We keep getting asked by food and household-goods packers for a robot cell that stacks cartons from two packing lines onto pallets. Their halls are small, and today two people per shift do the lifting. I want one standard cell that we build about 40 times a year. It's a mid-priced product: it has to beat two shifts of labour, but it can't feel cheap.

Each line brings up to 8 cartons a minute on rollers 610 mm high. Cartons are 200 to 350 mm wide and 200 to 300 high, up to 9 kg, and many lids are only tucked shut. They go on EUR pallets (1,200 x 800 x 144), up to 1.6 m high with the pallet and 1,000 kg, with card sheets of 1,190 x 790 between layers. A driverless stacker brings empties and fetches full pallets, always from the same end of the cell. Changing a pallet on one line mustn't stop the other, and nobody may get near anything that moves (ISO 10218-2). Everything, infeeds included, has to fit on 7.5 x 6 m with the doors shut, under a 4 m ceiling, in a dry hall with a concrete floor. There's 400 V three-phase and air at 6 bar. Customers will fit other tools later, so the robot must carry 110 kg on top of our own gripper, on an ISO 9409-1-125-6-M10 tool face.

We're conveyor and machine builders with our own sheet-metal, welding and machining shop; castings come from a foundry. There's money for foundry patterns and drilling jigs, none for press tools or dies, and three fitters have to put a cell together.

---

**What the brief asks of the robot**

Two lines at 8 cartons a minute make 16. Taken in pairs, that is one trip every 7.5 s with up to 18 kg, sheets not counted. The tool rating is harder: 110 kg plus a gripper of about 80 kg. With pallets 1,510 mm either side of the robot, the farthest carton lies 1,885 mm out.

**Decisions**

1. **An arm on a pedestal.** A gantry with a plain mast needs about 1.46 m of stroke. Raised, its mast would stand 4.2 m high, over the ceiling. An arm folds instead. Bolted to the floor, this one could finish a load only 0.5 m high at the far corner, so it stands on a 1,280 mm welded pedestal. There it reaches 1.8 m.

2. **Four drives and two levelling linkages.** The tool only has to stay level and turn. A six-axis wrist adds two drives at the end of the arm, and 20 kg there costs 20 x 9.81 x 0.94 = 184 N m at the shoulder, which I don't have. So a rear link keeps the elbow housing level, and an upper rod keeps the wrist level. Lower arm 940 mm, forearm 1,105 mm.

3. **Each axis, need against supply.** Link masses are my estimates.
   - Shoulder, lower arm level: 9.81 x (160 x 0.47 + 434 x 0.94) = 4,740 N m. The motor gives 36 x 159 x 0.85 = 4,865; I rate the axis at 4,800. At the pickup the arm leans 65°, which needs 4,300.
   - Elbow: 9.81 x (235 x 1.105 + 104 x 0.5) = 3,060 N m. The reducer is rated at 3,700.
   - Waist: about 1,050 kg m² loaded. The 6,000 N m peak gives 5.7 rad/s², so the 75° from the pickup to the farthest carton take about 1 s.
   - Flange: 4.8 x 75 x 0.75 = 270 N m; gripper and row are some 10 kg m².
   - The waist's bearings see about 9.7 kN m of tilt. Its nine M16 screws on a 260 mm circle then take 4 x 9.7 / (9 x 0.26) = 17 kN each at most.

4. **The rear link sets the strength of the arm.** Leaning right back, at -40°, its lever shrinks to 129 mm. The elbow's 9,000 N m peak and some 550 from the wrist make 9,550 / 0.129 = 74 kN. At -46° the lever would be 82 mm and the load 116 kN, and the mouth of the pin's seat in the elbow housing would yield, at about 195 MPa against 165. So the safety controller holds the lower arm at -40°, with the overrun of a stop included. That costs some reach close to the pedestal.
   - A straight link would clear the lower arm there by only 2 or 3 mm, too little between castings, so it bows out by 107 mm. That costs 74,000 / 4,700 + 74,000 x 107 / 64,000 = about 140 MPa.
   - Its pins sit 79 mm deep in their lugs. A band on the turret's web leads the load into the hub, and the elbow housing's tail is a closed box.

5. **Iron for the main links, aluminium for the rest.** Base, turret, lower arm, forearm and rear link are ductile iron. Elbow housing, upper rod and wrist are A356-T6, because their weight loads the shoulder. The forearm's does too; it stays iron, but hollow, with walls of about 8 mm. The lower arm is a hollow box with 12 mm walls.

6. **Clamp the cartons, suck up the sheets.** Suction on a tucked lid would open it. Two jaws with rubber pads open from 98 to 408 mm on ball screws. Each pushes with 2π x 0.64 x 2 x 0.8 / 0.01 = 643, say 650 N, so an 18 kg row at rest needs a friction of only 177 / 1,300 = 0.14. Four suction cups on swinging arms fetch the sheets from a magazine between the infeeds.

7. **Empties in under the full pallets.** A separate lane for empties adds at least 0.8 m per line, and the cell would be 7 m wide. Instead they enter at 115 mm, under a deck whose rollers are 500 high.
   - A lift raises each empty by 385 mm to be loaded. A scissor lift has no room under rollers at 115, so four hydraulic columns stand at the corners.
   - Each lifts 1,257 mm² x 10 MPa / 2 = 6.3 kN, and is rated at 6.2. The worst one carries about 3.7 kN, because the pallet stands 250 mm off the middle. The stroke takes 13 s.

8. **One chain per run of rollers.** A guide holds the chain in every sprocket, and two idlers wrap it round the gearmotor's, which slides 10 mm each way to tension it. Ten runs share one gearmotor flange. On the lifts the motor sits above the rollers, clear of the floor when the lift is down.

9. **Each pallet station is a lock.** A fence 2.5 m high has three locked doors. Each station has an outer and an inner light curtain with low beams below. While the stacker is in one station, the inner curtain guards, and the safety controller keeps the arm 1,650 mm away from it. The arm works on at the other line.

10. **Cables through the middle.** They rise from a plate on the base through the hollow waist reducer, follow the rear link and forearm, and reach the gripper through the hollow flange and a rotary union in the gripper's column. A holder in the base keeps the twist off the sockets.

**Bought**

Servo motors with brakes, cycloidal reducers, taper roller bearings, rollers, chains, gearmotors, lifting columns, jaw drives, curtains, switches and the wired cabinet.

**Making 40 a year**

- Arm castings: sand-cast with 1.5° draft and mostly 3 mm of stock, then milled and drilled in jigs.
- Pins, pivot shafts and rings: turned. Bearing spacers are ground to set the preload.
- Gears: hobbed and case-hardened.
- Frames, guards and conveyor sides: laser-cut and bent, or sawn tube, welded and powder coated. The pedestal top is faced after welding.
- Gripper plates: laser-cut aluminium, drilled in jigs; the jaw fingers are powder-coated steel.

**Assembly and service**

1. Anchor the pedestal; set the base on its dowel and diamond pin.
2. Fit the waist reducer, turret and waist motor.
3. Bolt the shoulder reducer into the lower arm, then both to the turret.
4. Add elbow housing, forearm, wrist, rear link and upper rod. The link caps go on last, over the pins' screws, so they push in by hand and an O-ring holds them.
5. Bolt on the gripper, lay the cables, grease, and set the zeros with a gauge pin.
6. Level the pallet stations, set up the fence, slide in the infeeds, then validate the stop circuit.

Reducers are flushed from a nipple to a plug at the other end. Pivots and link ends are greased for life.

**Check against the brief**

- Floor 7.5 x 6 m: met as drawn, 6.74 x 5.43 m; the infeeds' tunnels may add 0.76 m to the length at most.
- Ceiling 4 m: met, 3.57 m with the forearm at its highest.
- Load height 1.6 m: met, 1.8 m at the far corner.
- 110 kg over the gripper: to be tested. At standstill the shoulder has only 1% spare when the lower arm is level, and that rests on estimated masses. Strength at peak torque is to be tested too: the link reaches about 140 MPa against 250, and the mouth of the pin's seat in the elbow housing 195 x 74 / 116 = 124 against 165. The turret band stays under the 200 that it would see at -46°, against 250, and the rest of the elbow housing under an estimated 150 against 165. Before release, the masses must come from the model and the housing's fatigue be calculated; an excess means a larger shoulder motor or thicker walls.
- Tool face: met, six M10 on 125 mm. Infeed: met, rollers at 610 mm. 400 V and 6 bar: met by the drives and valves chosen.
- 16 cartons a minute: to be tested. With eight cartons to a layer, two sheet trips a minute leave 6 s a trip; that cycle has yet to be calculated.
- Cartons 200 to 350 wide and 200 to 300 high, lids tucked: sizes met by the jaws, 98 to 408 mm. Their grip is shown only at rest; starting a turn adds up to 5.7 x 1.93 = 11 m/s², so it is to be tested. The infeed rails close to 200 mm as well, because each bracket's rod reaches 162 mm back. With 100 mm they would stop at 324, (324 - 200) / 2 = 62 mm short on each side, and narrow cartons could arrive askew. The rails end about 0.9 m before the carton stop; whether narrow cartons stay straight from there is to be tested.
- Card sheets 1,190 x 790: the magazine fits them; pickup is to be tested.
- Pallets of 1,000 kg: met by the lifts, 3.7 kN a column against 6.2. The frames' bending is to be worked out, and the bought rollers' rating is to be confirmed.
- Pallets in and out at one end: met. Assembly by three fitters: to be tested on the first cell.
- One line running during the other's pallet change: provided for, to be validated.
- ISO 10218-2: missed at the infeeds, where someone can reach over the rollers to the gripper, less than 0.7 m inside the fence. Each infeed needs a tunnel with a muted light curtain at its mouth that stops the arm, at a distance worked out from the measured stop. Cartons must wait clear of that curtain, or a full infeed would stop the arm for both lines. The rest is provided for, to be validated. The 1,650 mm assumes a stop within 0.5 s, to be measured on site.
- No press tools or dies: met, sheet parts are laser-cut and bent.
- Mid price: not costed; parts must be priced, and the total set against two shifts of two people.

Trade-offs, the first two still open:

- Jaws need 9 mm beside a carton, and 29 mm beside tall ones, plus room to open. Layers can't be packed tight: the drawn one of eight big cartons leaves 1,200 - 4 x 298 = 8 mm for three gaps. It needs a looser pattern; whether packers would take that is a question to you.
- Shoulder and elbow have no hard stops; the safety controller limits them. Their overrun must be measured, since the elbow housing would yield at -46°.
- The cell weighs an estimated 3.2 t, and guards and covers may add to that.

The model below still has the open infeeds. Please don't release it for building until they are put right.

design.py (build123d, millimetres) builds the pieces and their assembly, and ends with product, the parts list, where each made piece names the folder of its shop programs. Its other words: bodies: what moves as one, the first standing still; joins: how the copies of a body hold; joints: a tree, each at 0 in the pose drawn; stops: copies that meet at the end of a range; loops: pins that close a linkage; couples: gears, screws, belts and cables; cables: drawn only; order: each copy with the way it comes from, and how far; show: about six seconds of the product at work; stands: false if it is held, hung or bolted down; mounted: what a wall, door or bench holds; yearly: how many are made in a year; spec: the ratings, loads, sizes and flows of such a product; drives: what moves each axis; tools: tool points with their payload; tolerances: datums, sizes and fits that matter, by piece. Part 1 of 6:

FILE: design.py
"""Two-line carton palletizing cell: a four-axis arm with two levelling parallelograms, its gripper, pedestal, conveyors and fence."""

import math
from bisect import bisect
from collections import namedtuple
from functools import cache
from itertools import accumulate

from build123d import *


# ------------------------------------------------------------------ the arm's skeleton
# x runs out along the arm, y across it; heights count from the base's mounting face.
PEDESTAL_HEIGHT = 1280
WAIST_ANGLE = -29.3
SHOULDER_X, SHOULDER_Z = 240, 525
LOWER_ARM = 940
ELBOW_RISE = 245  # from the passive elbow pivot up to the forearm's axis
FOREARM = 1105
LINK_X, LINK_Z = -380, 253  # the rear link's pins, from the shoulder and from the elbow pivot
ROD_X, ROD_Z = 380, 240  # the upper rod's pins, from the forearm's axis and from the wrist pivot
FLANGE_X, FLANGE_Z = 240, -275  # the tool flange's face, from the wrist pivot

DRAFT = 1.5
STOCK = 3  # machining stock on the castings
LEAD_IN = 0.8
PLAY, LARGE_PLAY = 0.03, 0.1  # off the shaft, in a locating fit and in one over 120
PRESS, CAP_PRESS = 0.08, 0.09
CUP_PRESS = 0.04  # off the bore: P7 for the bearings' outer rings

# Metric screws, all set with thread locker: pitch, clearance hole, head diameter, key
THREADS = {3: (0.5, 3.4, 5.5, 2.5), 4: (0.7, 4.5, 7, 3), 5: (0.8, 5.5, 8.5, 4), 6: (1, 6.6, 10, 5), 8: (1.25, 9, 13, 6), 10: (1.5, 11, 16, 8), 12: (1.75, 13.5, 18, 10), 16: (2, 17.5, 24, 14), 20: (2.5, 22, 30, 17)}

# Servo motors: flange, bolt circle, bolt, flange thickness, spigot, shaft, shaft length, width of the DIN 6885 key and its rise over the shaft, body length, end cap length and diameter
Servo = namedtuple("Servo", "flange circle bolt plate spigot shaft reach key rise body cap cap_d")
WAIST_SERVO = Servo(130, 145, 8, 12, 110, 24, 55, 8, 3, 160, 45, 90)
ARM_SERVO = Servo(180, 200, 12, 18, 114.3, 35, 70, 10, 3, 160, 42, 120)
WRIST_SERVO = Servo(100, 115, 6, 10, 95, 19, 40, 6, 2.5, 125, 38, 84)

# Cycloidal reducers, from the carrier's mounting face: length, flange diameter and its two faces, body, carrier, bore,
# then count, size and circle of the case's bolts and of the carrier's
Reducer = namedtuple("Reducer", "length flange near far body carrier bore case_bolts carrier_bolts")
WAIST_REDUCER = Reducer(128, 440, 45, 75, 380, 330, 130, (24, 12, 412), (9, 16, 260))
SHOULDER_REDUCER = Reducer(138, 325, 63, 93, 280, 236, 56, (16, 12, 302), (12, 16, 190))
ELBOW_REDUCER = Reducer(131, 295, 58, 88, 250, 212, 56, (16, 12, 273), (9, 16, 160))
WRIST_REDUCER = Reducer(75, 200, 13, 32, 160, 136, 62, (8, 8, 182), (6, 10, 108))
PILOT = 5  # depth of the recesses that centre the carriers
SEAT = 20  # length of the bores that centre the cases

# First stages of the waist and the flange
MODULE, BACKLASH = 2, 0.12
WAIST_TEETH, WAIST_MOTOR_ANGLE, WAIST_CYCLOID = (18, 90), 255, 35.6
WRIST_TEETH, WRIST_MOTOR_ANGLE, WRIST_CYCLOID = (24, 75), 45, 24
SHOULDER_RATIO, ELBOW_RATIO = 159, 141

# Taper roller bearings: bore, outside, width, widths of the outer and the inner ring
PIVOT_BEARING = (50, 90, 21.75, 17, 20)  # 30210
LINK_BEARING = (50, 80, 20, 15.5, 20)  # 32010
PIVOT_SEAT, LINK_SEAT = PIVOT_BEARING[1] - CUP_PRESS, LINK_BEARING[1] - CUP_PRESS

# Elbow and wrist pivots: a boss between two ears, measured from the middle
EAR_OUT, EAR_IN, BOSS_HALF = 145, 105, 100
PIVOT_CUP = 66  # the shoulders that the outer rings stand on
PIVOT_JOURNAL, PIVOT_RECESS, PIVOT_RECESS_DEPTH = 60, 100, 10
PIVOT_SCREWS = (8, 6, 84)
PIVOT_END = 105
ELBOW_MIDDLE = -120

# Link ends, measured outward from the face of the lug
EYE_R, EYE_IN, EYE_OUT = 58, 4, 64
EYE_CUPS = (33, 37)
PIN_COLLAR, PIN_HEAD, PIN_SCREW_SEAT, PIN_THREAD = 60, 61, 46, 25
CAP_D, CAP_T = 100, 4
# A link's cap goes on last, over the pin's screw: it is pushed in by hand, and its greased O-ring snaps into a groove in the eye and seals there.
# A notch in the land before that groove lets the air out. Grooves: diameter, distance from the eye's face, width
Groove = namedtuple("Groove", "d start width")
CAP_RING, CAP_PLAY = (76, 2.5), 0.1  # the O-ring's bore and cord; off the spigot
CAP_GROOVE, EYE_GROOVE = Groove(76.3, 1, 3.3), Groove(LINK_SEAT + 0.6, 2, 3)
AIR_NOTCH_D, AIR_NOTCH_DEPTH = 30, 1
LINK_LUG_Y, ROD_LUG_Y = -62, -137
LINK_SPIGOT, ROD_SPIGOT = 81, 41  # depth of the pins' seats; the rear link takes 74 kN at the elbow's peak torque, with the arm leaning right back
LINK_LUG, ROD_LUG = LINK_SPIGOT + PIN_THREAD - 1, ROD_SPIGOT + PIN_THREAD - 1  # the thread runs right through the lug

ZERO_PIN = 8  # each axis has two reamed holes, one in each link; a gauge that enters both gives its zero
GREASE_PLUG, GREASE_PIPE_HOLE = 16, 11


# ------------------------------------------------------------------ places and features
LOW = (Align.CENTER, Align.CENTER, Align.MIN)
HIGH = (Align.CENTER, Align.CENTER, Align.MAX)
CORNER = (Align.MIN, Align.MIN, Align.MIN)
TURNS = {"+Z": (0, 0, 0), "-Z": (180, 0, 0), "+Y": (-90, 0, 0), "-Y": (90, 0, 0), "+X": (0, 90, 0), "-X": (0, -90, 0)}


def on(side, point):
    """A place at point whose z looks toward side."""
    return Location(tuple(point), TURNS[side])


def polar(r, degrees):
    return r * math.cos(math.radians(degrees)), r * math.sin(math.radians(degrees))


def circle(count, d, start=0):
    return [polar(d / 2, start + 360 * k / count) for k in range(count)]


def ring(place, count, d, start=0):
    """The places of a bolt circle about place."""
    return [place * Pos(x, y) for x, y in circle(count, d, start)]


def turned(profile):
    """A solid of revolution about z from (radius, z) corners."""
    with BuildPart() as piece:
        with BuildSketch(Plane.XZ):
            Polygon(*profile, align=None)
        revolve(axis=Axis.Z)
    return piece.part


def belt(wheels, inset=0):
    """The outline that runs anticlockwise round circles (x, y, r); a negative r is a hollow corner."""
    if len(wheels) == 1:
        return Pos(*wheels[0][:2]) * Wire.make_circle(wheels[0][2] - inset)
    runs = []
    for (ax, ay, ar), (bx, by, br) in zip(wheels, wheels[1:] + wheels[:1]):
        a, b = Vector(ax, ay), Vector(bx, by)
        way, lean = (b - a).normalized(), (ar - br) / (b - a).length
        out = way * lean + Vector(way.Y, -way.X) * math.sqrt(1 - lean * lean)
        runs.append((a + out * (ar - inset), b + out * (br - inset)))
    edges = []
    for (start, end), (following, _) in zip(runs, runs[1:] + runs[:1]):
        edges += [Edge.make_line(start, end), Edge.make_tangent_arc(end, (end - start).normalized(), following)]
    return Wire(edges)


def oblong(x0, x1, y0, y1, r):
    return [(x0 + r, y0 + r, r), (x1 - r, y0 + r, r), (x1 - r, y1 - r, r), (x0 + r, y1 - r, r)]


def mirrored(wheels):
    """A whole outline from its half at negative y."""
    return wheels + [(x, -y, r) for x, y, r in wheels[::-1] if y]


def slab(wheels, axis, low, high, parting=None, edge=0, inset=0):
    """A cast wall or boss along axis "Y" (outline in x, z) or "Z", drafted both ways from parting, with rounded edges."""
    parting = (low + high) / 2 if parting is None else min(max(parting, low), high)
    way, plane = (Vector(0, 1, 0), Plane.XZ) if axis == "Y" else (Vector(0, 0, 1), Plane.XY)
    levels = sorted({low, parting, high})
    solid = Solid.make_loft([Pos(way * level) * plane.location * belt(wheels, inset + abs(level - parting) * math.tan(math.radians(DRAFT))) for level in levels], ruled=True)
    rims = [e for e in solid.edges() for level in (low, high) if level != parting and all(abs(e.position_at(t).dot(way) - level) < 1e-4 for t in (0, 0.5))]
    return solid.fillet(edge, rims) if edge else solid


# A machined feature: each place lies on the finished face and looks out of it; cored is the opening that is there before.
Cut = namedtuple("Cut", "kind name places d depth cored")


def faced(name, places, d, cored=0, stock=STOCK):
    return Cut("face", name, places, d, stock, cored)


def bored(name, places, d, depth, cored=0):
    return Cut("bore", name, places, d, depth, cored)


def drilled(name, places, d, depth):
    return Cut("drill", name, places, d, depth, 0)


def spotted(name, places, d, depth):
    return Cut("counterbore", name, places, d, depth, 0)


def reamed(name, places, d, depth):
    return Cut("ream", name, places, d, depth, 0)


def grooved(name, places, d, width):
    return Cut("groove", name, places, d, width, 0)


def tapped(name, places, d, depth):
    return Cut("tap", name, places, d, depth, 0)


def zero_hole(place, depth=12):
    return reamed("zeroing hole", [place], ZERO_PIN, depth)


def core_hole(cut):
    """Diameter and depth of the drilled hole under a thread."""
    pitch = THREADS[cut.d][0]
    return round(cut.d - pitch, 2), cut.depth + 3 * pitch


def machine(cuts):
    """Takes the features out of the part that is being built."""
    for cut in cuts:
        r = cut.d / 2
        if cut.kind == "bore":
            wall = [(r + LEAD_IN, 0), (r, -LEAD_IN), (r, -cut.depth), (0, -cut.depth), (0, 0)]
        elif cut.kind == "tap":
            d, depth = core_hole(cut)
            wall = [(r, 0), (r, -cut.depth), (d / 2, -cut.depth), (d / 2, -depth), (0, -depth), (0, 0)]
        elif cut.kind == "face":
            wall = [(r, cut.depth + 2), (r, 0), (0, 0), (0, cut.depth + 2)]
        else:
            wall = [(r, 0), (r, -cut.depth), (0, -cut.depth), (0, 0)]
        tool = turned(wall)
        add([place * tool for place in cut.places], mode=Mode.SUBTRACT)


def finished(outer, core, cuts):
    """A casting, less its core and what is machined away."""
    with BuildPart() as casting:
        add(outer)
        add(core, mode=Mode.SUBTRACT)
        machine(cuts)
    return casting.part


# ------------------------------------------------------------------ lofted links
def cross_section(x, y0, y1, z0, z1, n, mid, slope, side):
    """The outline across X at x: y0 to y1 wide at height mid, z0 to z1 high. n: 2 an ellipse, 3 full, 6 nearly square; (above, below) if they differ. Both halves lean in from mid by slope, the draft."""
    y, half, edges = (y0 + y1) / 2, (y1 - y0) / 2, []
    for high, power in zip((z1 - mid, z0 - mid), n if isinstance(n, tuple) else (n, n)):
        if abs(high) < 1e-6:
            edges.append(Edge.make_line((x, y1, mid), (x, y0, mid)))
            continue
        lean = min(slope * abs(high), 0.6 * half)
        turns = [k * math.pi / 400 for k in range(401)]
        rise = [abs(math.sin(t)) ** (2 / power) if 0 < k < 400 else 0 for k, t in enumerate(turns)]
        fine = [Vector(x, y + (half - lean * r) * math.copysign(abs(math.cos(t)) ** (2 / power), math.cos(t)), mid + high * r) for t, r in zip(turns, rise)]
        run = [0, *accumulate((b - a).length for a, b in zip(fine, fine[1:]))]
        spots = [(bisect(run, s := run[-1] * k / 12) - 1, s) for k in range(1, 12)]
        points = [fine[0], *(fine[i] + (fine[i + 1] - fine[i]) * ((s - run[i]) / (run[i + 1] - run[i])) for i, s in spots), fine[-1]]
        ways = [Vector(0, -lean, way * high).normalized() * (run[-1] / 12) for way in (1, -1)]
        edges.append(Edge.make_spline(points, ways, parameters=list(range(13)), scale=False))
    return Wire([edges[side < 0], Edge.make_line((x, y0, mid), (x, y1, mid))] if side else edges)


def rounded(s, depth, how):
    """Rows that close the end s over depth: a "dome", a barrel about "y" or "z" (which narrows at its tip, for draft), or "flat" with an edge of that radius."""
    x, y0, y1, z0, z1, n, mid = s
    y, out = (y0 + y1) / 2, []
    for f in (0.12, 0.2, 0.3, 0.4, 0.5, 0.6, 0.7, 0.8, 0.87, 0.93, 0.97, 0.99, 1):
        fy, fz = {"dome": (f, f), "y": (1, f), "z": (f, 1 - (1 - f) ** 4 * 1.3), "flat": (1, 1)}[how]
        edge = abs(depth) * (1 - f) * (how == "flat")
        out.append((x + depth * (1 - math.sqrt(1 - f * f)), y + (y0 - y) * fy + edge, y + (y1 - y) * fy - edge, mid + (z0 - mid) * fz + edge, mid + (z1 - mid) * fz - edge, n, mid))
    return out


def even(rows):
    """Rows at even steps, on curves that pass through the given ones and never overshoot them: a loft through uneven sections bulges."""
    flat = [(*r[:5], *(r[5] if isinstance(r[5], tuple) else (r[5], r[5])), r[6]) for r in rows]
    steps = [math.hypot(b[0] - a[0], max(abs(v - u) for u, v in zip(a[1:5], b[1:5]))) for a, b in zip(flat, flat[1:])]
    rates = [[(v - u) / h for u, v in zip(a, b)] for a, b, h in zip(flat, flat[1:], steps)]
    slopes = [rates[0], *([2 * p * q / (p + q) if p * q > 0 else 0 for p, q in zip(a, b)] for a, b in zip(rates, rates[1:])), rates[-1]]
    out, count = [], min(max(round(sum(steps) / 15), 20), 40)
    for i in range(count):
        s, k = i * sum(steps) / (count - 1), 0
        while k < len(steps) - 1 and s > steps[k]:
            s, k = s - steps[k], k + 1
        t, h = s / steps[k], steps[k]
        r = [(1 + 2 * t) * (1 - t) ** 2 * a + t * (1 - t) ** 2 * h * p + t * t * (3 - 2 * t) * b + t * t * (t - 1) * h * q for a, b, p, q in zip(flat[k], flat[k + 1], slopes[k], slopes[k + 1])]
        out.append((*r[:5], (r[5], r[6]), r[7]))
    return out


def laid(rows, wall, start, end, past):
    rows = [(*r[:5], r[5] if len(r) > 5 else 2.5, r[6] if len(r) > 6 else (r[3] + r[4]) / 2) for r in rows]
    if wall:
        slope = lambda k, i: (rows[min(k + 1, len(rows) - 1)][i] - rows[max(k - 1, 0)][i]) / (rows[min(k + 1, len(rows) - 1)][0] - rows[max(k - 1, 0)][0])
        rows = [(r[0], *(r[i] + wall * math.hypot(1, slope(k, i)) * (1 if i % 2 else -1) for i in range(1, 5)), *r[5:]) for k, r in enumerate(rows)]
    for way, how in ((1, start), (-1, end)):
        first, rest = (rows[0], rows[1:]) if way > 0 else (rows[-1], rows[-2::-1])
        first = (first[0] + way * (wall if how else -past * bool(wall)), *first[1:])
        rows = ((rounded(first, way * max(how[0] - wall, 1), how[1]) if how else [first]) + rest)[::way]
    return even(rows)


def body(rows, wall=0.0, start=None, end=None, side=0, past=1.0, draft=1.5, at=Plane.XY):
    """A smooth solid along X through rows (x, y0, y1, z0, z1, n, mid); n and mid may be left off; mid = z0 (a flat bottom) is for solid bodies with square or dome ends only.
    start, end: (depth, "dome", "y", "z" or "flat") closes that end inside the first or last x, round or with an edge radius, and the next row lies further in than depth; None cuts it square and leaves it open.
    With wall: the room inside, which runs past an open end. side: 1 or -1 gives only what lies above or below mid; a room then reaches 1 past it, so that a half shell is the one less the other. at: where X, Y and Z lie."""
    rows = [(*r[:6], r[6] - side * bool(wall)) for r in laid(rows, wall, start, end, past)]
    near = [(rows[max(k - 1, 0)], rows[min(k + 1, len(rows) - 1)]) for k in range(len(rows))]
    steep = [min(math.hypot(1, max(abs(b[1] - a[1]), abs(b[2] - a[2])) / (b[0] - a[0])), 4) for a, b in near]
    return Solid.make_loft([at * cross_section(*r, math.tan(math.radians(draft)) * s, side) for r, s in zip(rows, steep)])


ALONG_Z = Plane((0, 0, 0), x_dir=(0, 0, 1), z_dir=(0, 1, 0))  # rows: z, x0, x1, y0, y1; parted in y
ALONG_X = Plane((0, 0, 0), x_dir=(1, 0, 0), z_dir=(0, -1, 0))  # rows: x, z0, z1, -y1, -y0; parted in y


# ------------------------------------------------------------------ base
BASE_FOOT, BASE_DECK, BASE_NECK, BASE_BOX, BASE_WALL = 35, 125, 165, 220, 14
BASE_REAR = -540
BASE_OUTLINE = mirrored([(-515, -202, 22), (-310, -246, -22), (-258, -223, 22), (172, -223, 22), (236, -158, 22)])
BASE_BODY = mirrored([(-512, -198, 22), (-335, -190, 30), (-222, -215, -45), (0, 0, 238)])
BASE_TOWER = mirrored([(-510, -195, 20), (-420, -195, 20), (0, 0, -440)])
BASE_BOLTS = [Pos(x, side * y, BASE_FOOT - 2) for x, y in ((215, 168), (168, 215), (-168, 215), (-228, 207)) for side in (-1, 1)]
BASE_DOWELS, BASE_DOWEL = [(195, -195), (-198, 211)], (12, 30)  # the second is a diamond pin
DIAMOND_LAND, DIAMOND_PRESS = 2, 0.02
BASE_FLAT = 243
WINDOW_Y, WINDOW_Z = 165, (48, 186)
PLATE_SCREWS = [on("-X", (BASE_REAR, y, z)) for y in (-182, 0, 182) for z in (34, 200)]
STOP_X, STOP_PAD = -385, 135
STOP_BOLTS = [(0, 0), (40, -42), (40, 42)]
BASE_COVER_SCREWS = [(-530, 0)] + [(x, y) for x in (-515, -415) for y in (-207, 207)]  # where the base overhangs the pedestal
BASE_ROOF = BASE_DECK - BASE_WALL
HOLDER_SCREWS = [on("-Z", (-445, y, BASE_ROOF)) for y in (-90, 90)]  # for the harness holder
WAIST_FACE = BASE_NECK + WAIST_REDUCER.far  # where the turret stands on the carrier


@cache
def base_casting():
    """The casting with its stock, and its core with the prints."""
    with BuildPart() as outer:
        add(slab(BASE_OUTLINE, "Z", -STOCK, BASE_FOOT, -STOCK, edge=6))
        add(slab(BASE_BODY, "Z", 10, BASE_DECK, 10, edge=14))
        add(slab([(0, 0, 231)], "Z", 60, BASE_NECK + STOCK, 60, edge=4))
        add(slab(BASE_TOWER, "Z", 100, BASE_BOX, 100, edge=10))
        add(slab(oblong(BASE_REAR - 8, -500, -202, 202, 8), "Z", -STOCK, 214, -STOCK, edge=4))  # pad of the connector plate
        split(bisect_by=Plane.YZ.offset(BASE_REAR))
        add(slab(oblong(-100, 95, -BASE_FLAT, BASE_FLAT, 10), "Z", 10, 108, 10, edge=6))  # flats for the rating plates
        add(slab([(STOP_X, 0, 26), (-345, -42, 20), (-345, 42, 20)], "Z", 118, STOP_PAD + STOCK, 118, edge=3))
    with BuildPart() as core:
        add(slab(mirrored([(-500, -172, 20), (-340, -172, 20), (-222, -215, -66), (0, 0, 215)]), "Z", -STOCK, BASE_ROOF, -STOCK, edge=8))
        add(slab(mirrored([(-500, -172, 20), (-340, -172, 20), (-222, -215, -66), (0, 0, 215)]), "Z", -60, -STOCK, -STOCK))
        add(slab([(0, 0, WAIST_REDUCER.body / 2 + 5)], "Z", 50, BASE_NECK - SEAT, 50))
        add(slab([(0, 0, WAIST_REDUCER.body / 2 - STOCK)], "Z", BASE_NECK - SEAT - 1, 215, 0))
        add(slab(oblong(-518, -462, -178, 178, 14), "Z", 60, BASE_BOX - BASE_WALL, 60, edge=8))
        with BuildSketch(Plane.YZ.offset(-500)):
            with Locations((0, sum(WINDOW_Z) / 2)):
                RectangleRounded(2 * WINDOW_Y, WINDOW_Z[1] - WINDOW_Z[0], 16)
        extrude(amount=-90)
    return outer.part, core.part


def base_cuts():
    count, size, d = WAIST_REDUCER.case_bolts
    return [
        faced("mounting face", [on("-Z", (-145, 0, 0))], 940),
        faced("reducer face", [Pos(0, 0, BASE_NECK)], 466, 360),
        bored("reducer seat", [Pos(0, 0, BASE_NECK)], WAIST_REDUCER.body, SEAT + 2, WAIST_REDUCER.body - 10),
        tapped("reducer bolts", ring(Pos(0, 0, BASE_NECK), count, d), size, 24),
        spotted("seats of the base bolts", [p * Pos(0, 0, 2) for p in BASE_BOLTS], 34, 2),
        drilled("base bolts", BASE_BOLTS, THREADS[20][1], BASE_FOOT),
        faced("stop pad", [Pos(-358, 0, STOP_PAD)], 138),
        tapped("stop bolts", [Pos(STOP_X + x, y, STOP_PAD) for x, y in STOP_BOLTS], 16, 26),
        tapped("connector plate screws", PLATE_SCREWS, 6, 12),
        tapped("cover screws", [on("-Z", (x, y, 0)) for x, y in BASE_COVER_SCREWS], 6, 12),
        tapped("harness holder screws", HOLDER_SCREWS, 6, 12),
        reamed("dowels", [on("-Z", (x, y, 0)) for x, y in BASE_DOWELS], BASE_DOWEL[0], BASE_DOWEL[1] / 2 + 2),
        zero_hole(on("+Y", (0, BASE_FLAT, 92)), 14),
    ]


def make_base():
    return finished(*base_casting(), base_cuts())


# ------------------------------------------------------------------ turret
DISC_R, DISC_TOP, DOME_TOP = 270, 290, 305
DISC_BOTTOM = WAIST_FACE - PILOT
CHAMBER_D, CHAMBER_TOP = 196, 284
WAIST_MOTOR = (*polar(MODULE * sum(WAIST_TEETH) / 2, WAIST_MOTOR_ANGLE), 410)
WAIST_TUBE = 76
PINION_BEARING, PINION_BEARING_Z = (48, 62, 22), 292  # RNA 4908, next to the waist pinion's teeth
PINION_WAY, PINION_ROOM = 56, (324, 396)  # bored round the pinion's hub, below and above the cored room
STOP_LUG = oblong(238, 268, -35, 35, 8)
WAIST_BOLT_START = WAIST_MOTOR_ANGLE + 20
HUB_R, HUB_BACK = 190, 92
SHOULDER_FACE, SHOULDER_MOTOR_Y, SHOULDER_SEAM = 15, 65, -12
LUG_X, LUG_Z = SHOULDER_X + LINK_X, SHOULDER_Z + LINK_Z
TURRET_WEB = [(-205, 290, 30), (175, 290, 30), (SHOULDER_X, SHOULDER_Z, HUB_R - 8), (30, 790, -95), (LUG_X, LUG_Z, EYE_R - 6)]
TURRET_RIB = [(262, -238, -190, -135, 135, 5, 0), (330, -232, -188, -118, 122, 5, 0), (480, -218, -180, -84, 100, 5, 0), (620, -205, -170, -56, 82, 5, 0), (770, -190, -150, -44, 70, 5, 0)]
# A band on the web's far side leads the overhung load of the link's lug into the hub
TURRET_BAND, LUG_BACK = [(-150, 690, 24), (80, 620, 24), (150, 678, 14), (30, 790, -103), (LUG_X, LUG_Z, EYE_R - 14)], 78
TURRET_CLAMP = on("+Y", (-22, SHOULDER_MOTOR_Y - 7, 570))  # where the harness is tied above the waist
TURRET_PAD = Pos(-43, -212, DISC_TOP + 6)
LIFTING_LUGS, LIFTING_FACE = (-105, 105), -262
SHOULDER_BOLT_SEAT = SHOULDER_MOTOR_Y - 18
WAIST_GREASE = [Pos(x, y, DOME_TOP) for x, y in ((72, -16), (-78, -12))]  # inlet and outlet of the gear chamber
SHOULDER_ZERO = (178, 0)  # x and z from the shoulder axis


def radial(x, y, z, r, degrees):
    """A place on a rim that runs round the y direction, looking out of it."""
    return Pos(x, y, z) * Rot(0, 90 - degrees, 0) * Pos(0, 0, r)


SHOULDER_OUTLET = radial(SHOULDER_X, 28, SHOULDER_Z, HUB_R + 2, 15)


def motor_bolts(place, servo):
    return ring(place, 4, servo.circle, 45)


def pin_dimple(x, y, z, depth=22):
    """The bore for a link pin as it is cast."""
    return slab([(x, z, LINK_BEARING[0] / 2 - STOCK)], "Y", y - 10, y + depth, y - 10, edge=4)


@cache
def turret_casting():
    mx, my, mz = WAIST_MOTOR
    hub = (SHOULDER_X, SHOULDER_Z)
    with BuildPart() as outer:
        add(slab([(0, 0, DISC_R)], "Z", DISC_BOTTOM, DISC_TOP, 250, edge=10))
        add(slab([(0, 0, 125)], "Z", 270, DOME_TOP, 270, edge=12))
        add(slab(oblong(mx - 72, mx + 72, my - 72, my + 72, 24), "Z", 270, mz + STOCK, 270, edge=4))
        add(slab(STOP_LUG, "Z", STOP_PAD + 8, 245, 245, edge=4))
        add(slab(oblong(-80, -6, -248, -170, 12), "Z", 270, DISC_TOP + 6, 270, edge=2))
        for x in LIFTING_LUGS:
            add(slab(oblong(x - 13, x + 13, LIFTING_FACE, -205, 9), "Z", 240, DISC_TOP + 14, 250, edge=5))
        add(slab(TURRET_WEB, "Y", SHOULDER_FACE + 3, SHOULDER_MOTOR_Y - 7, edge=8))
        add(slab([(*hub, HUB_R + 2)], "Y", SHOULDER_SEAM + 3, HUB_BACK, 40, edge=12))
        add(slab([(SHOULDER_X + HUB_R - 10, SHOULDER_Z, 15), (SHOULDER_X + HUB_R + 66, SHOULDER_Z - 26, 10)], "Y", 24, 74, 40, edge=4))  # nose on the hub
        add(slab([(LUG_X, LUG_Z, EYE_R + 1)], "Y", LINK_LUG_Y - STOCK, LUG_BACK, 40, edge=8))
        add(slab(TURRET_BAND, "Y", 40, LUG_BACK - 2, 40, edge=8))
        add(body(TURRET_RIB, at=ALONG_Z))
        for x in (-105, 120):  # buttresses on the motor's side
            with BuildSketch(Plane.YZ.offset(x)):
                Polygon((40, 280), (225, 280), (225, 296), (85, 385 if x > 0 else 600), (40, 385 if x > 0 else 600), align=None)
            extrude(amount=12, both=True)
        add(slab([(*hub, 166)], "Y", -30, SHOULDER_FACE - PILOT, -30, edge=4), mode=Mode.SUBTRACT)
        add(slab([(*hub, 164)], "Y", SHOULDER_MOTOR_Y + STOCK, 110, 110, edge=4), mode=Mode.SUBTRACT)
        add(slab([(*hub, 32)], "Y", -20, 100, 40), mode=Mode.SUBTRACT)
        add(slab(oblong(-75, 45, DOME_TOP + 2, 424, 40), "Y", -8, 90, 40), mode=Mode.SUBTRACT)  # arch for the cables
        add([pin_dimple(LUG_X, LINK_LUG_Y, LUG_Z, LINK_SPIGOT - STOCK), slab([(LUG_X, LUG_Z, 40)], "Y", LINK_LUG_Y + LINK_LUG, 100, 100, edge=8)], mode=Mode.SUBTRACT)
    with BuildPart() as core:  # gear chamber
        add(slab([(0, 0, CHAMBER_D / 2 + 2)], "Z", 190, CHAMBER_TOP, 250, edge=4))
        add([slab([(mx, my, 28)], "Z", 190, 450, 250), slab([(0, 0, WAIST_TUBE / 2 - STOCK)], "Z", 190, 340, 250)])
        add(slab([(mx, my, 48)], "Z", *PINION_ROOM, PINION_ROOM[0], edge=10))
        add(turned([(172, 190), (234, 190), (235.5, 250), (233, 266), (173, 266), (170.5, 250)]))
        add(slab([(0, 0, 200)], "Z", 188, DISC_BOTTOM, 250))
    return outer.part, core.part


def pin_cuts(name, x, y, z, spigot):
    """The face, bore and thread that take a link pin."""
    face = on("-Y", (x, y, z))
    return [faced(name + " face", [face], 2 * EYE_R + 14), bored(name + " bore", [face], LINK_BEARING[0], spigot), tapped(name + " thread", [face * Pos(0, 0, -spigot)], 16, PIN_THREAD)]


def grease_cuts(ports):
    return [tapped("grease " + name, [port], d, PIN_THREAD) for name, port, d in zip(("inlet", "outlet"), ports, (6, 8))]


def outlet_cuts(port, depth):
    """A passage from the rim in to a reducer's input gear, and the thread of its plug."""
    return [drilled("grease outlet", [port], GREASE_PLUG - THREADS[GREASE_PLUG][0], depth), tapped("grease plug", [port], GREASE_PLUG, 22)]


def turret_cuts():
    under, pad, pinion = on("-Z", (0, 0, DISC_BOTTOM)), Pos(WAIST_MOTOR), on("-Z", (*WAIST_MOTOR[:2], WAIST_FACE))
    inner, outer = on("-Y", (SHOULDER_X, SHOULDER_FACE - PILOT, SHOULDER_Z)), on("+Y", (SHOULDER_X, SHOULDER_MOTOR_Y, SHOULDER_Z))
    bolts, shoulder = ring(outer, *SHOULDER_REDUCER.carrier_bolts[::2]), PINION_BEARING_Z + PINION_BEARING[2]
    return [
        bored("waist carrier recess", [under], WAIST_REDUCER.carrier, PILOT, CHAMBER_D - 10),
        tapped("waist carrier bolts", ring(under * Pos(0, 0, -PILOT), *WAIST_REDUCER.carrier_bolts[::2], -WAIST_BOLT_START), 16, 26),
        bored("cable tube seat", [on("-Z", (0, 0, CHAMBER_TOP))], WAIST_TUBE, DOME_TOP - CHAMBER_TOP + 1, WAIST_TUBE - 12),
        bored("pinion passage", [pinion], PINION_BEARING[1] + 3, PINION_BEARING_Z - WAIST_FACE - 2, 50),
        bored("pinion bearing seat", [pinion * Pos(0, 0, WAIST_FACE + 2 - PINION_BEARING_Z)], PINION_BEARING[1] - CUP_PRESS, PINION_BEARING[2] + 2, 50),
        spotted("bearing shoulder", [on("-Z", (*WAIST_MOTOR[:2], shoulder))], PINION_WAY, PINION_ROOM[0] - shoulder + 2),
        *grease_cuts([port * on("-Z", (0, 0, CHAMBER_TOP - DOME_TOP)) for port in WAIST_GREASE]),
        faced("waist motor face", [pad], 190),
        bored("waist motor seat", [pad], WAIST_SERVO.spigot, 8, 44),
        bored("pinion way", [pad * Pos(0, 0, -8)], PINION_WAY, WAIST_MOTOR[2] - PINION_ROOM[1] - 6, 44),
        tapped("waist motor bolts", motor_bolts(pad, WAIST_SERVO), WAIST_SERVO.bolt, 18),
        tapped("accessory holes", ring(TURRET_PAD, 4, 58, 45), 12, 20),
        tapped("lifting lugs", [on("-Y", (x, LIFTING_FACE, z)) for x in LIFTING_LUGS for z in (258, 286)], 10, 20),
        bored("shoulder carrier recess", [inner], SHOULDER_REDUCER.carrier, PILOT, 56),
        *pin_cuts("link pin", LUG_X, LINK_LUG_Y, LUG_Z, LINK_SPIGOT),
        faced("flat at the ingate", [on("+Y", (0, DISC_R - 2, 258))], 84),
        faced("shoulder motor face", [outer], 250, 56),
        bored("shoulder motor seat", [outer], ARM_SERVO.spigot, 8, 56),
        spotted("shoulder bolt heads", bolts, 26, SHOULDER_MOTOR_Y - SHOULDER_BOLT_SEAT),
        drilled("shoulder carrier bolts", bolts, THREADS[16][1], SHOULDER_MOTOR_Y - SHOULDER_FACE + 1),
        tapped("shoulder motor bolts", motor_bolts(outer, ARM_SERVO), ARM_SERVO.bolt, 22),
        tapped("clamp screws", clamp_screws(TURRET_CLAMP), 6, 12),
        *outlet_cuts(SHOULDER_OUTLET, HUB_R - 27),
        zero_hole(on("+Y", (0, DISC_R - 2, 258))),
        zero_hole(on("+Y", (SHOULDER_X + SHOULDER_ZERO[0], HUB_BACK, SHOULDER_Z + SHOULDER_ZERO[1])), HUB_BACK - SHOULDER_SEAM - 2),
    ]


def make_turret():
    return finished(*turret_casting(), turret_cuts())


# ------------------------------------------------------------------ lower arm, from the shoulder axis
ARM_PARTING, ARM_WALL = -95, 12
ARM_ROWS = [(z, x0, x1, y0, y1, 5, ARM_PARTING) for z, x0, x1, y0, y1 in (
    (-62, -172, 176, -166, -26), (70, -158, 182, -166, -26), (150, -108, 180, -168, -24), (230, -54, 176, -172, -20), (320, -28, 169, -177, -16), (450, -19, 155, -186, -12),
    (620, -25, 134, -200, -8), (740, -42, 114, -226, 6), (830, -68, 95, -254, 20), (890, -80, 84, -262, 23), (LOWER_ARM + 82, -82, 82, -262, 23))]
ARM_ENDS = dict(start=(100, "z"), end=(82, "z"), at=ALONG_Z)
ARM_SEAT = SHOULDER_FACE - SHOULDER_REDUCER.far
ARM_WINDOW = [(92, 298, 24), (92, 344, 24)]
FORK_FLOOR = LOWER_ARM - 100
ARM_HUB_Y = -150


def inlet_r(reducer):
    """How far from the axis the grease goes into a reducer's end cover."""
    return reducer.carrier / 2 - 18


@cache
def lower_arm_casting():
    with BuildPart() as outer:
        add(body(ARM_ROWS, **ARM_ENDS))
        add(slab([(0, 0, HUB_R)], "Y", ARM_HUB_Y, ARM_PARTING, ARM_PARTING, edge=24))
        add(slab([(0, 0, HUB_R)], "Y", ARM_PARTING, SHOULDER_SEAM, ARM_PARTING, edge=4))
        add(slab([(0, LOWER_ARM, 72)], "Y", ELBOW_MIDDLE - EAR_OUT - STOCK, ELBOW_MIDDLE + EAR_OUT + STOCK, ARM_PARTING, edge=4))
        add(slab(ARM_WINDOW, "Y", -181, -130, -130, edge=5, inset=-14))
    with BuildPart() as core:
        add(body([(60, -160, 120, -140, -50, 5, ARM_PARTING), *ARM_ROWS[2:8], (815, -52, 98, -238, 12, 5, ARM_PARTING)], ARM_WALL, start=(30, "flat"), end=(30, "flat"), at=ALONG_Z) - slab([(0, 0, 179)], "Y", -118, 10, -118))
        add(slab([(0, 0, SHOULDER_REDUCER.body / 2 - STOCK)], "Y", -110, -60, -60))
        add(slab([(0, 0, SHOULDER_REDUCER.body / 2 + 1)], "Y", -137, ARM_SEAT - SEAT, ARM_SEAT - SEAT, edge=10))  # 6 clear of the reducer's case
        add(slab([(0, 0, 169)], "Y", ARM_SEAT + STOCK, 40, ARM_SEAT + STOCK))
        add(slab(ARM_WINDOW, "Y", -215, -110, -110))
        add(slab(oblong(-130, 150, FORK_FLOOR, LOWER_ARM + 130, 20), "Y", ELBOW_MIDDLE - EAR_IN, ELBOW_MIDDLE + EAR_IN, ARM_PARTING))
        add(slab(oblong(-15, 55, 760, FORK_FLOOR + 30, 20), "Y", -150, -50, ARM_PARTING, edge=10))
    return outer.part, core.part


def fork_cuts(x, y, z, flange_side):
    """Faces, recesses and bores of two ears, with the threads for the shaft's flange."""
    cuts = []
    for side, way in (("-Y", -1), ("+Y", 1)):
        ear = on(side, (x, y + way * EAR_OUT, z))
        floor = ear * Pos(0, 0, -PIVOT_RECESS_DEPTH)
        cuts += [faced("ear", [ear], 144), bored("ear recess", [ear], PIVOT_RECESS, PIVOT_RECESS_DEPTH), bored("ear bore", [floor], PIVOT_JOURNAL, EAR_OUT - EAR_IN - PIVOT_RECESS_DEPTH + 1)]
        if side == flange_side:
            cuts.append(tapped("shaft screws", ring(floor, *PIVOT_SCREWS[::2]), PIVOT_SCREWS[1], 14))
    return cuts


def case_cuts(seat, reducer, stock=STOCK):
    """The face, bore and threads that take a reducer's case."""
    count, size, d = reducer.case_bolts
    return [faced("reducer face", [seat], reducer.flange + 2, reducer.body - 14, stock), bored("reducer seat", [seat], reducer.body, SEAT + 1, reducer.body - 14), tapped("reducer bolts", ring(seat, count, d), size, 24)]


def lower_arm_cuts():
    return [
        *case_cuts(on("+Y", (0, ARM_SEAT, 0)), SHOULDER_REDUCER),
        *fork_cuts(0, ELBOW_MIDDLE, LOWER_ARM, "-Y"),
        drilled("grease pipe", [on("-Y", (0, ARM_HUB_Y, -inlet_r(SHOULDER_REDUCER)))], GREASE_PIPE_HOLE, 20),
        zero_hole(on("+Y", (SHOULDER_ZERO[0], SHOULDER_SEAM, SHOULDER_ZERO[1])), 16),
    ]


def make_lower_arm():
    return finished(*lower_arm_casting(), lower_arm_cuts())


# ------------------------------------------------------------------ elbow housing, from the elbow pivot
HOUSING_PARTING, HOUSING_BACK, HOUSING_RING_Y = -115, -92, -150
ELBOW_FACE = HOUSING_BACK - PILOT
HORN = (ROD_X, ELBOW_RISE + ROD_Z)
HOUSING_PLATE = [(0, 10, 68), (330, 110, -182), (*HORN, 50), (60, 780, -375), (0, ELBOW_RISE, 151), (-118, 128, 20), (-128, 52, -50)]
HOUSING_POCKET = [(178, 286, 12), (312, 434, 8), (118, 372, 10)]
HOUSING_TAIL = [(x, z0, z1, -y1, -y0, 5, -(y0 + y1) / 2) for x, z0, z1, y0, y1 in (
    (-450, 183, 323, -57, 50), (-350, 183, 323, -57, 50), (-300, 180, 324, -60, 46), (-250, 165, 328, -88, 24), (-205, 143, 336, -120, -24), (-165, 121, 346, -134, -87), (-140, 108, 352, -134, -93),
    (-60, 84, 372, -134, -94))]
# The tail is a closed box with walls of 30 to 60, for the rear link's 74 kN; its core leaves through the back at both ends
TAIL_ROOM = [(x, z0, z1, -y1, -y0, 3, -(y0 + y1) / 2) for x, z0, z1, y0, y1 in (
    (-342, 216, 290, -18, 16), (-300, 219, 287, -13, 15), (-250, 211, 292, -38, -6), (-205, 188, 304, -68, -2), (-176, 180, 304, -71, 0))]
TAIL_PRINTS = [[(-318, LINK_Z, 20)], oblong(-212, -182, 215, 280, 10)]
RING_D, RING_T, RING_PILOT, RING_SCREWS = 280, 20, 124, (6, 10, 256)
BOLT_SINK, BOLT_WASHER = 20, (17, 30, 3)  # the washers spread the preload on the aluminium
ELBOW_OUTLET = radial(0, HOUSING_PARTING, ELBOW_RISE, 151, 100)
ELBOW_ZERO = polar(166, 50)  # x and z from the forearm's axis; its lug stays clear of the pivot's boss
BRACKET_SCREWS = [on("-Y", (x, ROD_LUG_Y - 6, z)) for x, z in ((-162, 300), (-162, 326))]


@cache
def elbow_housing_casting():
    with BuildPart() as outer:
        add(slab(HOUSING_PLATE, "Y", ROD_LUG_Y + 1, HOUSING_BACK, HOUSING_PARTING, edge=8))
        add(slab([(0, ELBOW_RISE, 146)], "Y", HOUSING_RING_Y - STOCK, HOUSING_PARTING, HOUSING_PARTING, edge=3))
        add(slab([(0, 0, 82)], "Y", ELBOW_MIDDLE - BOSS_HALF - STOCK, ELBOW_MIDDLE + BOSS_HALF + STOCK, HOUSING_PARTING, edge=8))
        add(slab([(*HORN, EYE_R - 2)], "Y", ROD_LUG_Y - STOCK, ROD_LUG_Y + ROD_LUG, HOUSING_PARTING, edge=6))
        add(body(HOUSING_TAIL, start=(70, "z"), at=ALONG_X))
        add(slab([(LINK_X, LINK_Z, EYE_R)], "Y", LINK_LUG_Y - STOCK, -20, -20, edge=3))
        add(slab([(-162, 300, 15), (-162, 326, 15)], "Y", ROD_LUG_Y - 6 - STOCK, HOUSING_PARTING, HOUSING_PARTING, edge=2))
        add(slab(HOUSING_POCKET, "Y", -160, HOUSING_PARTING - 3, -160, edge=6), mode=Mode.SUBTRACT)
        add([pin_dimple(LINK_X, LINK_LUG_Y, LINK_Z, LINK_SPIGOT - STOCK), pin_dimple(HORN[0], ROD_LUG_Y, HORN[1])], mode=Mode.SUBTRACT)
        add(slab([(LINK_X, LINK_Z, 22)], "Y", LINK_LUG_Y + LINK_LUG, 70, 70, edge=4), mode=Mode.SUBTRACT)
        add(slab([(0, ELBOW_RISE, 104)], "Y", -170, HOUSING_RING_Y + 15, -170, edge=4) - slab([(0, ELBOW_RISE, 67)], "Y", -180, -120, -120), mode=Mode.SUBTRACT)
    with BuildPart() as core:
        add([slab([(0, 0, 39)], "Y", -260, 20, HOUSING_PARTING), slab([(0, ELBOW_RISE, 28)], "Y", -190, -55, HOUSING_PARTING)])
        add([body(TAIL_ROOM, start=(12, "flat"), at=ALONG_X), *(slab(outline, "Y", -8, 115, -8) for outline in TAIL_PRINTS)])
    return outer.part, core.part


def boss_cuts(x, y, z):
    """Faces and bearing seats of the boss between two ears."""
    cuts = []
    for side, way in (("-Y", -1), ("+Y", 1)):
        face = on(side, (x, y + way * BOSS_HALF, z))
        cuts += [faced("boss", [face], 166, 60), bored("bearing seat", [face], PIVOT_SEAT, BOSS_HALF - PIVOT_CUP, 66)]
    return cuts


def elbow_housing_cuts():
    front, back = on("-Y", (0, HOUSING_RING_Y, ELBOW_RISE)), on("+Y", (0, HOUSING_BACK, ELBOW_RISE))
    bolts = ring(front, *ELBOW_REDUCER.carrier_bolts[::2])
    return [
        *boss_cuts(0, ELBOW_MIDDLE, 0),
        faced("motor ring face", [front], 296),
        bored("motor ring seat", [front], RING_PILOT, 6),
        bored("input gear passage", [front * Pos(0, 0, -6)], 64, ELBOW_FACE - HOUSING_RING_Y - 5),
        spotted("elbow bolt heads", bolts, BOLT_WASHER[1] + 1, BOLT_SINK),
        drilled("elbow carrier bolts", bolts, THREADS[16][1], ELBOW_FACE - HOUSING_RING_Y + 1),
        tapped("motor ring screws", ring(front, *RING_SCREWS[::2], 30), RING_SCREWS[1], 22),
        faced("cable bracket pad", BRACKET_SCREWS, 42),
        tapped("cable bracket screws", BRACKET_SCREWS, 8, 18),
        *pin_cuts("link pin", LINK_X, LINK_LUG_Y, LINK_Z, LINK_SPIGOT),
        *pin_cuts("rod pin", HORN[0], ROD_LUG_Y, HORN[1], ROD_SPIGOT),
        *outlet_cuts(ELBOW_OUTLET, 123),
        zero_hole(on("-Y", (ELBOW_ZERO[0], ROD_LUG_Y + 1, ELBOW_RISE + ELBOW_ZERO[1])), HOUSING_BACK - ROD_LUG_Y),
        bored("elbow carrier recess", [back], ELBOW_REDUCER.carrier, PILOT, 60),
    ]


def make_elbow_housing():
    return finished(*elbow_housing_casting(), elbow_housing_cuts())


# ------------------------------------------------------------------ forearm, from its axis
FOREARM_WALL, FOREARM_HUB_R, FOREARM_RIM, FOREARM_BACK = 8, 159, -84, 228
FOREARM_ROWS = [(x, y0, y1, z0, z1, 5, 0) for x, y0, y1, z0, z1 in (
    (-150, 34, 222, -150, 152), (30, 34, FOREARM_BACK, -150, 160), (130, 42, 232, -122, 166), (240, 66, 228, -68, 160), (460, 56, 198, -28, 138), (620, 34, 166, -22, 118),
    (780, 2, 134, -24, 98), (930, -48, 108, -38, 80), (1030, -86, 96, -54, 63), (FOREARM + 57, -92, 92, -57, 57))]
FOREARM_SEAT = ELBOW_FACE + ELBOW_REDUCER.far
FOREARM_PAD, FOREARM_BOSS = on("-Y", (469, 36, 85)), (215, 75)
FOREARM_EXIT = (880, 26)  # x and z of the cable opening in the far side


def drum(r, y0, y1, edge):
    """A barrel about y that is parted through its axis: its ends are low cones, for draft."""
    rise = r * math.tan(math.radians(DRAFT + 1))
    with BuildPart() as barrel:
        with BuildSketch() as half:
            Polygon((0, y0 - rise), (r, y0), (r, y1), (0, y1 + rise), align=None)
            fillet(half.vertices().group_by(Axis.X)[-1], edge)
        revolve(axis=Axis.Y)
    return barrel.part

@cache
def forearm_casting():
    with BuildPart() as outer:
        add(body(FOREARM_ROWS, start=(150, "y"), end=(57, "y")))
        add(drum(FOREARM_HUB_R, FOREARM_RIM, 70, 3))
        add(Pos(ELBOW_ZERO[0], FOREARM_RIM, ELBOW_ZERO[1]) * slab(oblong(-14, 14, 1, 31, 6), "Z", -38, 14, -38, edge=5))
        add(Pos(FOREARM, 0, 0) * drum(63, -BOSS_HALF - 1, BOSS_HALF + 1, 3))
        add(slab(oblong(437, 501, 53, 117, 14), "Y", FOREARM_PAD.position.Y - STOCK, 80, 80, edge=2))
        add(slab([(*FOREARM_BOSS, 22)], "Y", 38, 80, 80, edge=8))
    with BuildPart() as core:
        add(body([*FOREARM_ROWS[:8], (1005, -69, 98, -48, 66, 5, 0)], FOREARM_WALL, start=(150, "y"), end=(24, "flat")))
        add(drum(ELBOW_REDUCER.body / 2 - STOCK, -30, 70, 8))
        add(drum(150, -135, FOREARM_SEAT - STOCK - 7, 3))
        add(drum(34, 180, 270, 4))
        add(Pos(FOREARM_EXIT[0], 0, FOREARM_EXIT[1]) * drum(24, 70, 160, 4))
    with BuildPart() as tip_core:
        add(Pos(FOREARM, 0, 0) * drum(38, -140, 140, 4))
    return outer.part, core.part + tip_core.part


def forearm_cuts():
    return [
        *case_cuts(on("-Y", (0, FOREARM_SEAT, 0)), ELBOW_REDUCER, 10),
        *boss_cuts(FOREARM, 0, 0),
        faced("accessory pad", [FOREARM_PAD], 84),
        tapped("accessory holes", ring(FOREARM_PAD, 4, 46, 45), 10, 16),
        drilled("grease pipe", [on("+Y", (-inlet_r(ELBOW_REDUCER), FOREARM_BACK, 0))], GREASE_PIPE_HOLE, 24),
        zero_hole(on("-Y", (ELBOW_ZERO[0], FOREARM_RIM + 1, ELBOW_ZERO[1])), 16),
    ]


def make_forearm():
    return finished(*forearm_casting(), forearm_cuts())


# ------------------------------------------------------------------ rear link and upper rod, from their first pin and the lugs' face
EYE_MIDDLE = -(EYE_IN + EYE_OUT) / 2
LINK_HALF, LINK_THICK = ((0, -46, 46), (90, -94, 8), (205, -136, -42), (330, -149, -61)), 56
LINK_ROWS = [(z, x0, x1, EYE_MIDDLE - LINK_THICK / 2, EYE_MIDDLE + LINK_THICK / 2, 6, EYE_MIDDLE)
             for z, x0, x1 in (*LINK_HALF, (LOWER_ARM / 2, -151, -63), *((LOWER_ARM - z, x0, x1) for z, x0, x1 in LINK_HALF[::-1]))]
ROD_HALF = ((0, 46, 26), (90, 36, 25), (220, 27, 23))
ROD_ROWS = [(x, -deep, deep, -EYE_MIDDLE - wide, -EYE_MIDDLE + wide, 4, -EYE_MIDDLE) for x, deep, wide in (*ROD_HALF, (FOREARM / 2, 23, 21), *((FOREARM - x, d, w) for x, d, w in ROD_HALF[::-1]))]
CLAMP_PADS = [on("-Y", (-95, EYE_MIDDLE - LINK_THICK / 2 - 1, z)) for z in (210, LOWER_ARM - 210)]
CLAMP_PITCH = 30
EYE_BORE = 70  # between the outer rings


def eye(x, z):
    return slab([(x, z, EYE_R)], "Y", -EYE_OUT - STOCK, -EYE_IN + STOCK, EYE_MIDDLE, edge=6)


def eye_cores(spots):
    return Compound([slab([(x, z, EYE_BORE / 2 - STOCK)], "Y", -EYE_OUT - 30, 26, EYE_MIDDLE) for x, z in spots])


def eye_cuts(spots):
    inner, outer = [on("+Y", (x, -EYE_IN, z)) for x, z in spots], [on("-Y", (x, -EYE_OUT, z)) for x, z in spots]
    cored, grooves = EYE_BORE - 10, [p * Pos(0, 0, -EYE_GROOVE.start) for p in outer]
    notch = Pos((LINK_SEAT - AIR_NOTCH_D) / 2 + AIR_NOTCH_DEPTH, 0, EYE_GROOVE.width)
    return [
        faced("inner eye faces", inner, 2 * EYE_R + 4, cored),
        bored("inner bearing seats", inner, LINK_SEAT, EYE_CUPS[0] - EYE_IN, cored),
        bored("shoulders", [p * Pos(0, 0, EYE_IN - EYE_CUPS[0]) for p in inner], EYE_BORE, EYE_CUPS[1] - EYE_CUPS[0] + 1, cored),
        faced("outer eye faces", outer, 2 * EYE_R + 4, cored),
        bored("outer bearing seats", outer, LINK_SEAT, EYE_OUT - EYE_CUPS[1], cored),
        grooved("O-ring grooves", grooves, EYE_GROOVE.d, EYE_GROOVE.width),
        grooved("air notches", [p * notch for p in grooves], AIR_NOTCH_D, EYE_GROOVE.width),
    ]


@cache
def rear_link_casting():
    with BuildPart() as outer:
        add(body(LINK_ROWS, at=ALONG_Z))
        add([eye(0, 0), eye(0, LOWER_ARM)])
        for pad in CLAMP_PADS:
            x, y, z = pad.position
            add(slab([(x, z - CLAMP_PITCH / 2, 16), (x, z + CLAMP_PITCH / 2, 16)], "Y", y - STOCK, EYE_MIDDLE - 5, EYE_MIDDLE - 5, edge=2))
    return outer.part, eye_cores([(0, 0), (0, LOWER_ARM)])


def clamp_screws(pad):
    return [pad * Pos(0, way * CLAMP_PITCH / 2) for way in (-1, 1)]


def rear_link_cuts():
    return [*eye_cuts([(0, 0), (0, LOWER_ARM)]), faced("clamp pads", CLAMP_PADS, 68), tapped("clamp screws", [p for pad in CLAMP_PADS for p in clamp_screws(pad)], 6, 12)]


def make_rear_link():
    return finished(*rear_link_casting(), rear_link_cuts())


@cache
def upper_rod_casting():
    with BuildPart() as outer:
        add(body(ROD_ROWS, at=ALONG_X))
        add([eye(0, 0), eye(FOREARM, 0)])
    return outer.part, eye_cores([(0, 0), (FOREARM, 0)])


def upper_rod_cuts():
    return eye_cuts([(0, 0), (FOREARM, 0)])


def make_upper_rod():
    return finished(*upper_rod_casting(), upper_rod_cuts())


# ------------------------------------------------------------------ wrist housing, from the wrist pivot
TOOL_FLANGE = 40
WRIST_FACE = FLANGE_Z + TOOL_FLANGE  # the carrier's face
WRIST_SEAT = WRIST_FACE + WRIST_REDUCER.far
WRIST_RIM, WRIST_ROOF, WRIST_DECK = 104, -122, -105
WRIST_OFFSET = polar(MODULE * sum(WRIST_TEETH) / 2, WRIST_MOTOR_ANGLE)
WRIST_MOTOR = (FLANGE_X + WRIST_OFFSET[0], WRIST_OFFSET[1], -75)
WRIST_TUBE = 38
WRIST_GREASE = [Pos(x, y, WRIST_DECK) for x, y in ((185, -25), (205, 50))]
WRIST_NEAR = [(0, 0, 64), (0, -160, -70), (120, -128, 36), (312, -128, 36), (640, 20, -270), (ROD_X, ROD_Z, 52), (-10, 480, -402)]
WRIST_FAR = [(0, 0, 64), (0, -160, -70), (120, -128, 36), (215, -128, 36), (200, -80, 30)]
WRIST_SLOT = [(118, -122, 19), (282, -122, 19)]


@cache
def wrist_casting():
    mx, my, mz = WRIST_MOTOR
    with BuildPart() as outer:
        add(slab([(FLANGE_X, 0, WRIST_RIM)], "Z", WRIST_SEAT - STOCK, -140, -140, edge=3))
        add(slab([(115, -95, 30), (305, -85, 42), (mx - 4, my, 52), (215, 100, 28), (115, 95, 30)], "Z", -168, WRIST_DECK, -135, edge=12))
        add(slab(oblong(mx - 57, mx + 57, my - 57, my + 57, 24), "Z", -150, mz + STOCK, -110, edge=5))
        add(slab(WRIST_NEAR, "Y", ROD_LUG_Y + 1, -EAR_IN, -EAR_IN, edge=10))
        add(slab(WRIST_FAR, "Y", EAR_IN, -ROD_LUG_Y - 1, EAR_IN, edge=10))
        add(slab([(0, 0, 67)], "Y", -EAR_OUT - STOCK, -EAR_IN - 1, -EAR_IN - 1, edge=3))
        add(slab([(0, 0, 67)], "Y", EAR_IN + 1, EAR_OUT + STOCK, EAR_IN + 1, edge=3))
        add(slab([(ROD_X, ROD_Z, EYE_R - 2)], "Y", ROD_LUG_Y - STOCK, ROD_LUG_Y + ROD_LUG, -EAR_IN - 2, edge=6))
        add(slab([(285, -110, 52), (372, 205, 26), (262, 60, 22)], "Y", -EAR_IN - 3, -52, -EAR_IN - 3, edge=14))  # rib behind the horn
        add(slab(oblong(82, 312, -88, 40, 22), "Y", -163, -120, -120, edge=16))
        add([slab(WRIST_SLOT, "Y", -170, -112, -170, edge=8), pin_dimple(ROD_X, ROD_LUG_Y, ROD_Z)], mode=Mode.SUBTRACT)
        add(slab([(287, -68, 34), (358, 152, 14), (262, 58, 9)], "Y", -EAR_IN, -40, -40, edge=6), mode=Mode.SUBTRACT)
        add(slab(oblong(104, 240, -72, 8, 16), "Y", -138, -98, -98, edge=6), mode=Mode.SUBTRACT)
        for pocket in (oblong(100, 132, -100, 100, 14), [(150, -88, 16)], [(150, 88, 16)], [(318, -90, 15)]):
            add(slab(pocket, "Z", -175, -128, -175, edge=6), mode=Mode.SUBTRACT)
    with BuildPart() as core:  # gear chamber
        add(slab([(FLANGE_X, 0, WRIST_REDUCER.body / 2 - STOCK)], "Z", -250, WRIST_ROOF - STOCK, WRIST_SEAT, edge=3))
        add(slab([(mx, my, 31)], "Z", -159, -40, -100, edge=3))
    return outer.part, core.part


def wrist_cuts():
    under, pad = on("-Z", (FLANGE_X, 0, WRIST_SEAT)), Pos(WRIST_MOTOR)
    count, size, d = WRIST_REDUCER.case_bolts
    return [
        faced("reducer face", [under], 212, 140),
        bored("reducer seat and gear chamber", [under], WRIST_REDUCER.body, WRIST_ROOF - WRIST_SEAT, 0),
        tapped("reducer bolts", ring(under, count, d, 22.5), size, 20),
        bored("cable tube seat", [on("-Z", (FLANGE_X, 0, WRIST_ROOF))], WRIST_TUBE, WRIST_DECK - WRIST_ROOF + 1),
        *grease_cuts(WRIST_GREASE),
        faced("motor face", [pad], 150, 50),
        bored("motor seat", [pad], WRIST_SERVO.spigot, 8, 50),
        tapped("motor bolts", motor_bolts(pad, WRIST_SERVO), WRIST_SERVO.bolt, 16),
        *fork_cuts(0, 0, 0, "+Y"),
        *pin_cuts("rod pin", ROD_X, ROD_LUG_Y, ROD_Z, ROD_SPIGOT),
        zero_hole(on("+X", (FLANGE_X + WRIST_RIM, 0, WRIST_SEAT + 12))),
    ]


def make_wrist_housing():
    return finished(*wrist_casting(), wrist_cuts())


# ------------------------------------------------------------------ standard parts
@cache
def make_screw(d, length):
    """ISO 4762."""
    _, _, head, key = THREADS[d]
    with BuildPart() as screw:
        add(turned([(0, -length), (d / 2, -length), (d / 2, 0), (head / 2, 0), (head / 2, 0.9 * d), (head / 2 - 0.1 * d, d), (0, d)]))
        with BuildSketch(Plane.XY.offset(d)):
            RegularPolygon(key / 2, 6, major_radius=False)
        extrude(amount=-0.55 * d, mode=Mode.SUBTRACT)
    return screw.part


@cache
def make_ring(bore, outside, width):
    """Washers, and plain rings of bought units."""
    with BuildPart() as piece:
        Cylinder(outside / 2, width, align=LOW)
        Hole(bore / 2)
    return piece.part


def raceway(bearing, z):
    bore, outside, *_ = bearing
    return outside / 2 - 0.26 * (outside - bore) + 0.25 * z


def cone_front(bearing):
    """An inner ring's narrow face, from the back of its outer ring."""
    _, _, width, _, cone = bearing
    return width - cone


@cache
def make_bearing_cup(bearing):
    """The outer ring of a taper roller bearing; its back lies on z = 0."""
    _, outside, _, width, _ = bearing
    return turned([(raceway(bearing, 0), 0), (outside / 2, 0), (outside / 2, width), (raceway(bearing, width), width)])


@cache
def make_bearing_cone(bearing):
    """The inner ring with its rollers; its back lies at the bearing's full width."""
    bore, outside, width, cup, _ = bearing
    rib, front = bore / 2 + 0.2 * (outside - bore), cone_front(bearing)
    return turned([(bore / 2, front), (bore / 2 + 3, front), (bore / 2 + 3, 3), (raceway(bearing, 3) - 0.04, 3), (raceway(bearing, cup) - 0.04, cup), (rib, cup + 1.5), (rib, width), (bore / 2, width)])


@cache
def make_shaft_seal(bore, outside, width=8):
    """DIN 3760 A; the open side looks toward +z."""
    r, big = bore / 2, outside / 2
    return turned([(r + 1, 0), (big, 0), (big, width), (big - 2, width), (big - 2, 2), (r + 3, 2), (r + 3, 7), (r + 1, 7), (r - 0.1, 5.5), (r + 1, 3)])


@cache
def make_o_ring(bore, cord):
    """NBR, 70 Shore A."""
    with BuildPart() as piece:
        Torus((bore + cord) / 2, cord / 2)
    return piece.part


GREASE_NIPPLE_D = 6  # thread, major diameter
GREASE_NIPPLE_DEEP = 5.5  # length of the thread
GREASE_NIPPLE_AF = 7  # hexagon, across flats
GREASE_NIPPLE_BODY = 3  # height of the hexagon
GREASE_NIPPLE_ANGLE = 0  # the head's lean from the thread's axis
GREASE_NIPPLE_Z = 3  # height at which the head's axis leaves the thread's
GREASE_NIPPLE_OUT = 0  # along the head's axis to its foot
GREASE_NIPPLE_HEAD = 6.5  # diameter of the head's bead, which the coupler grips
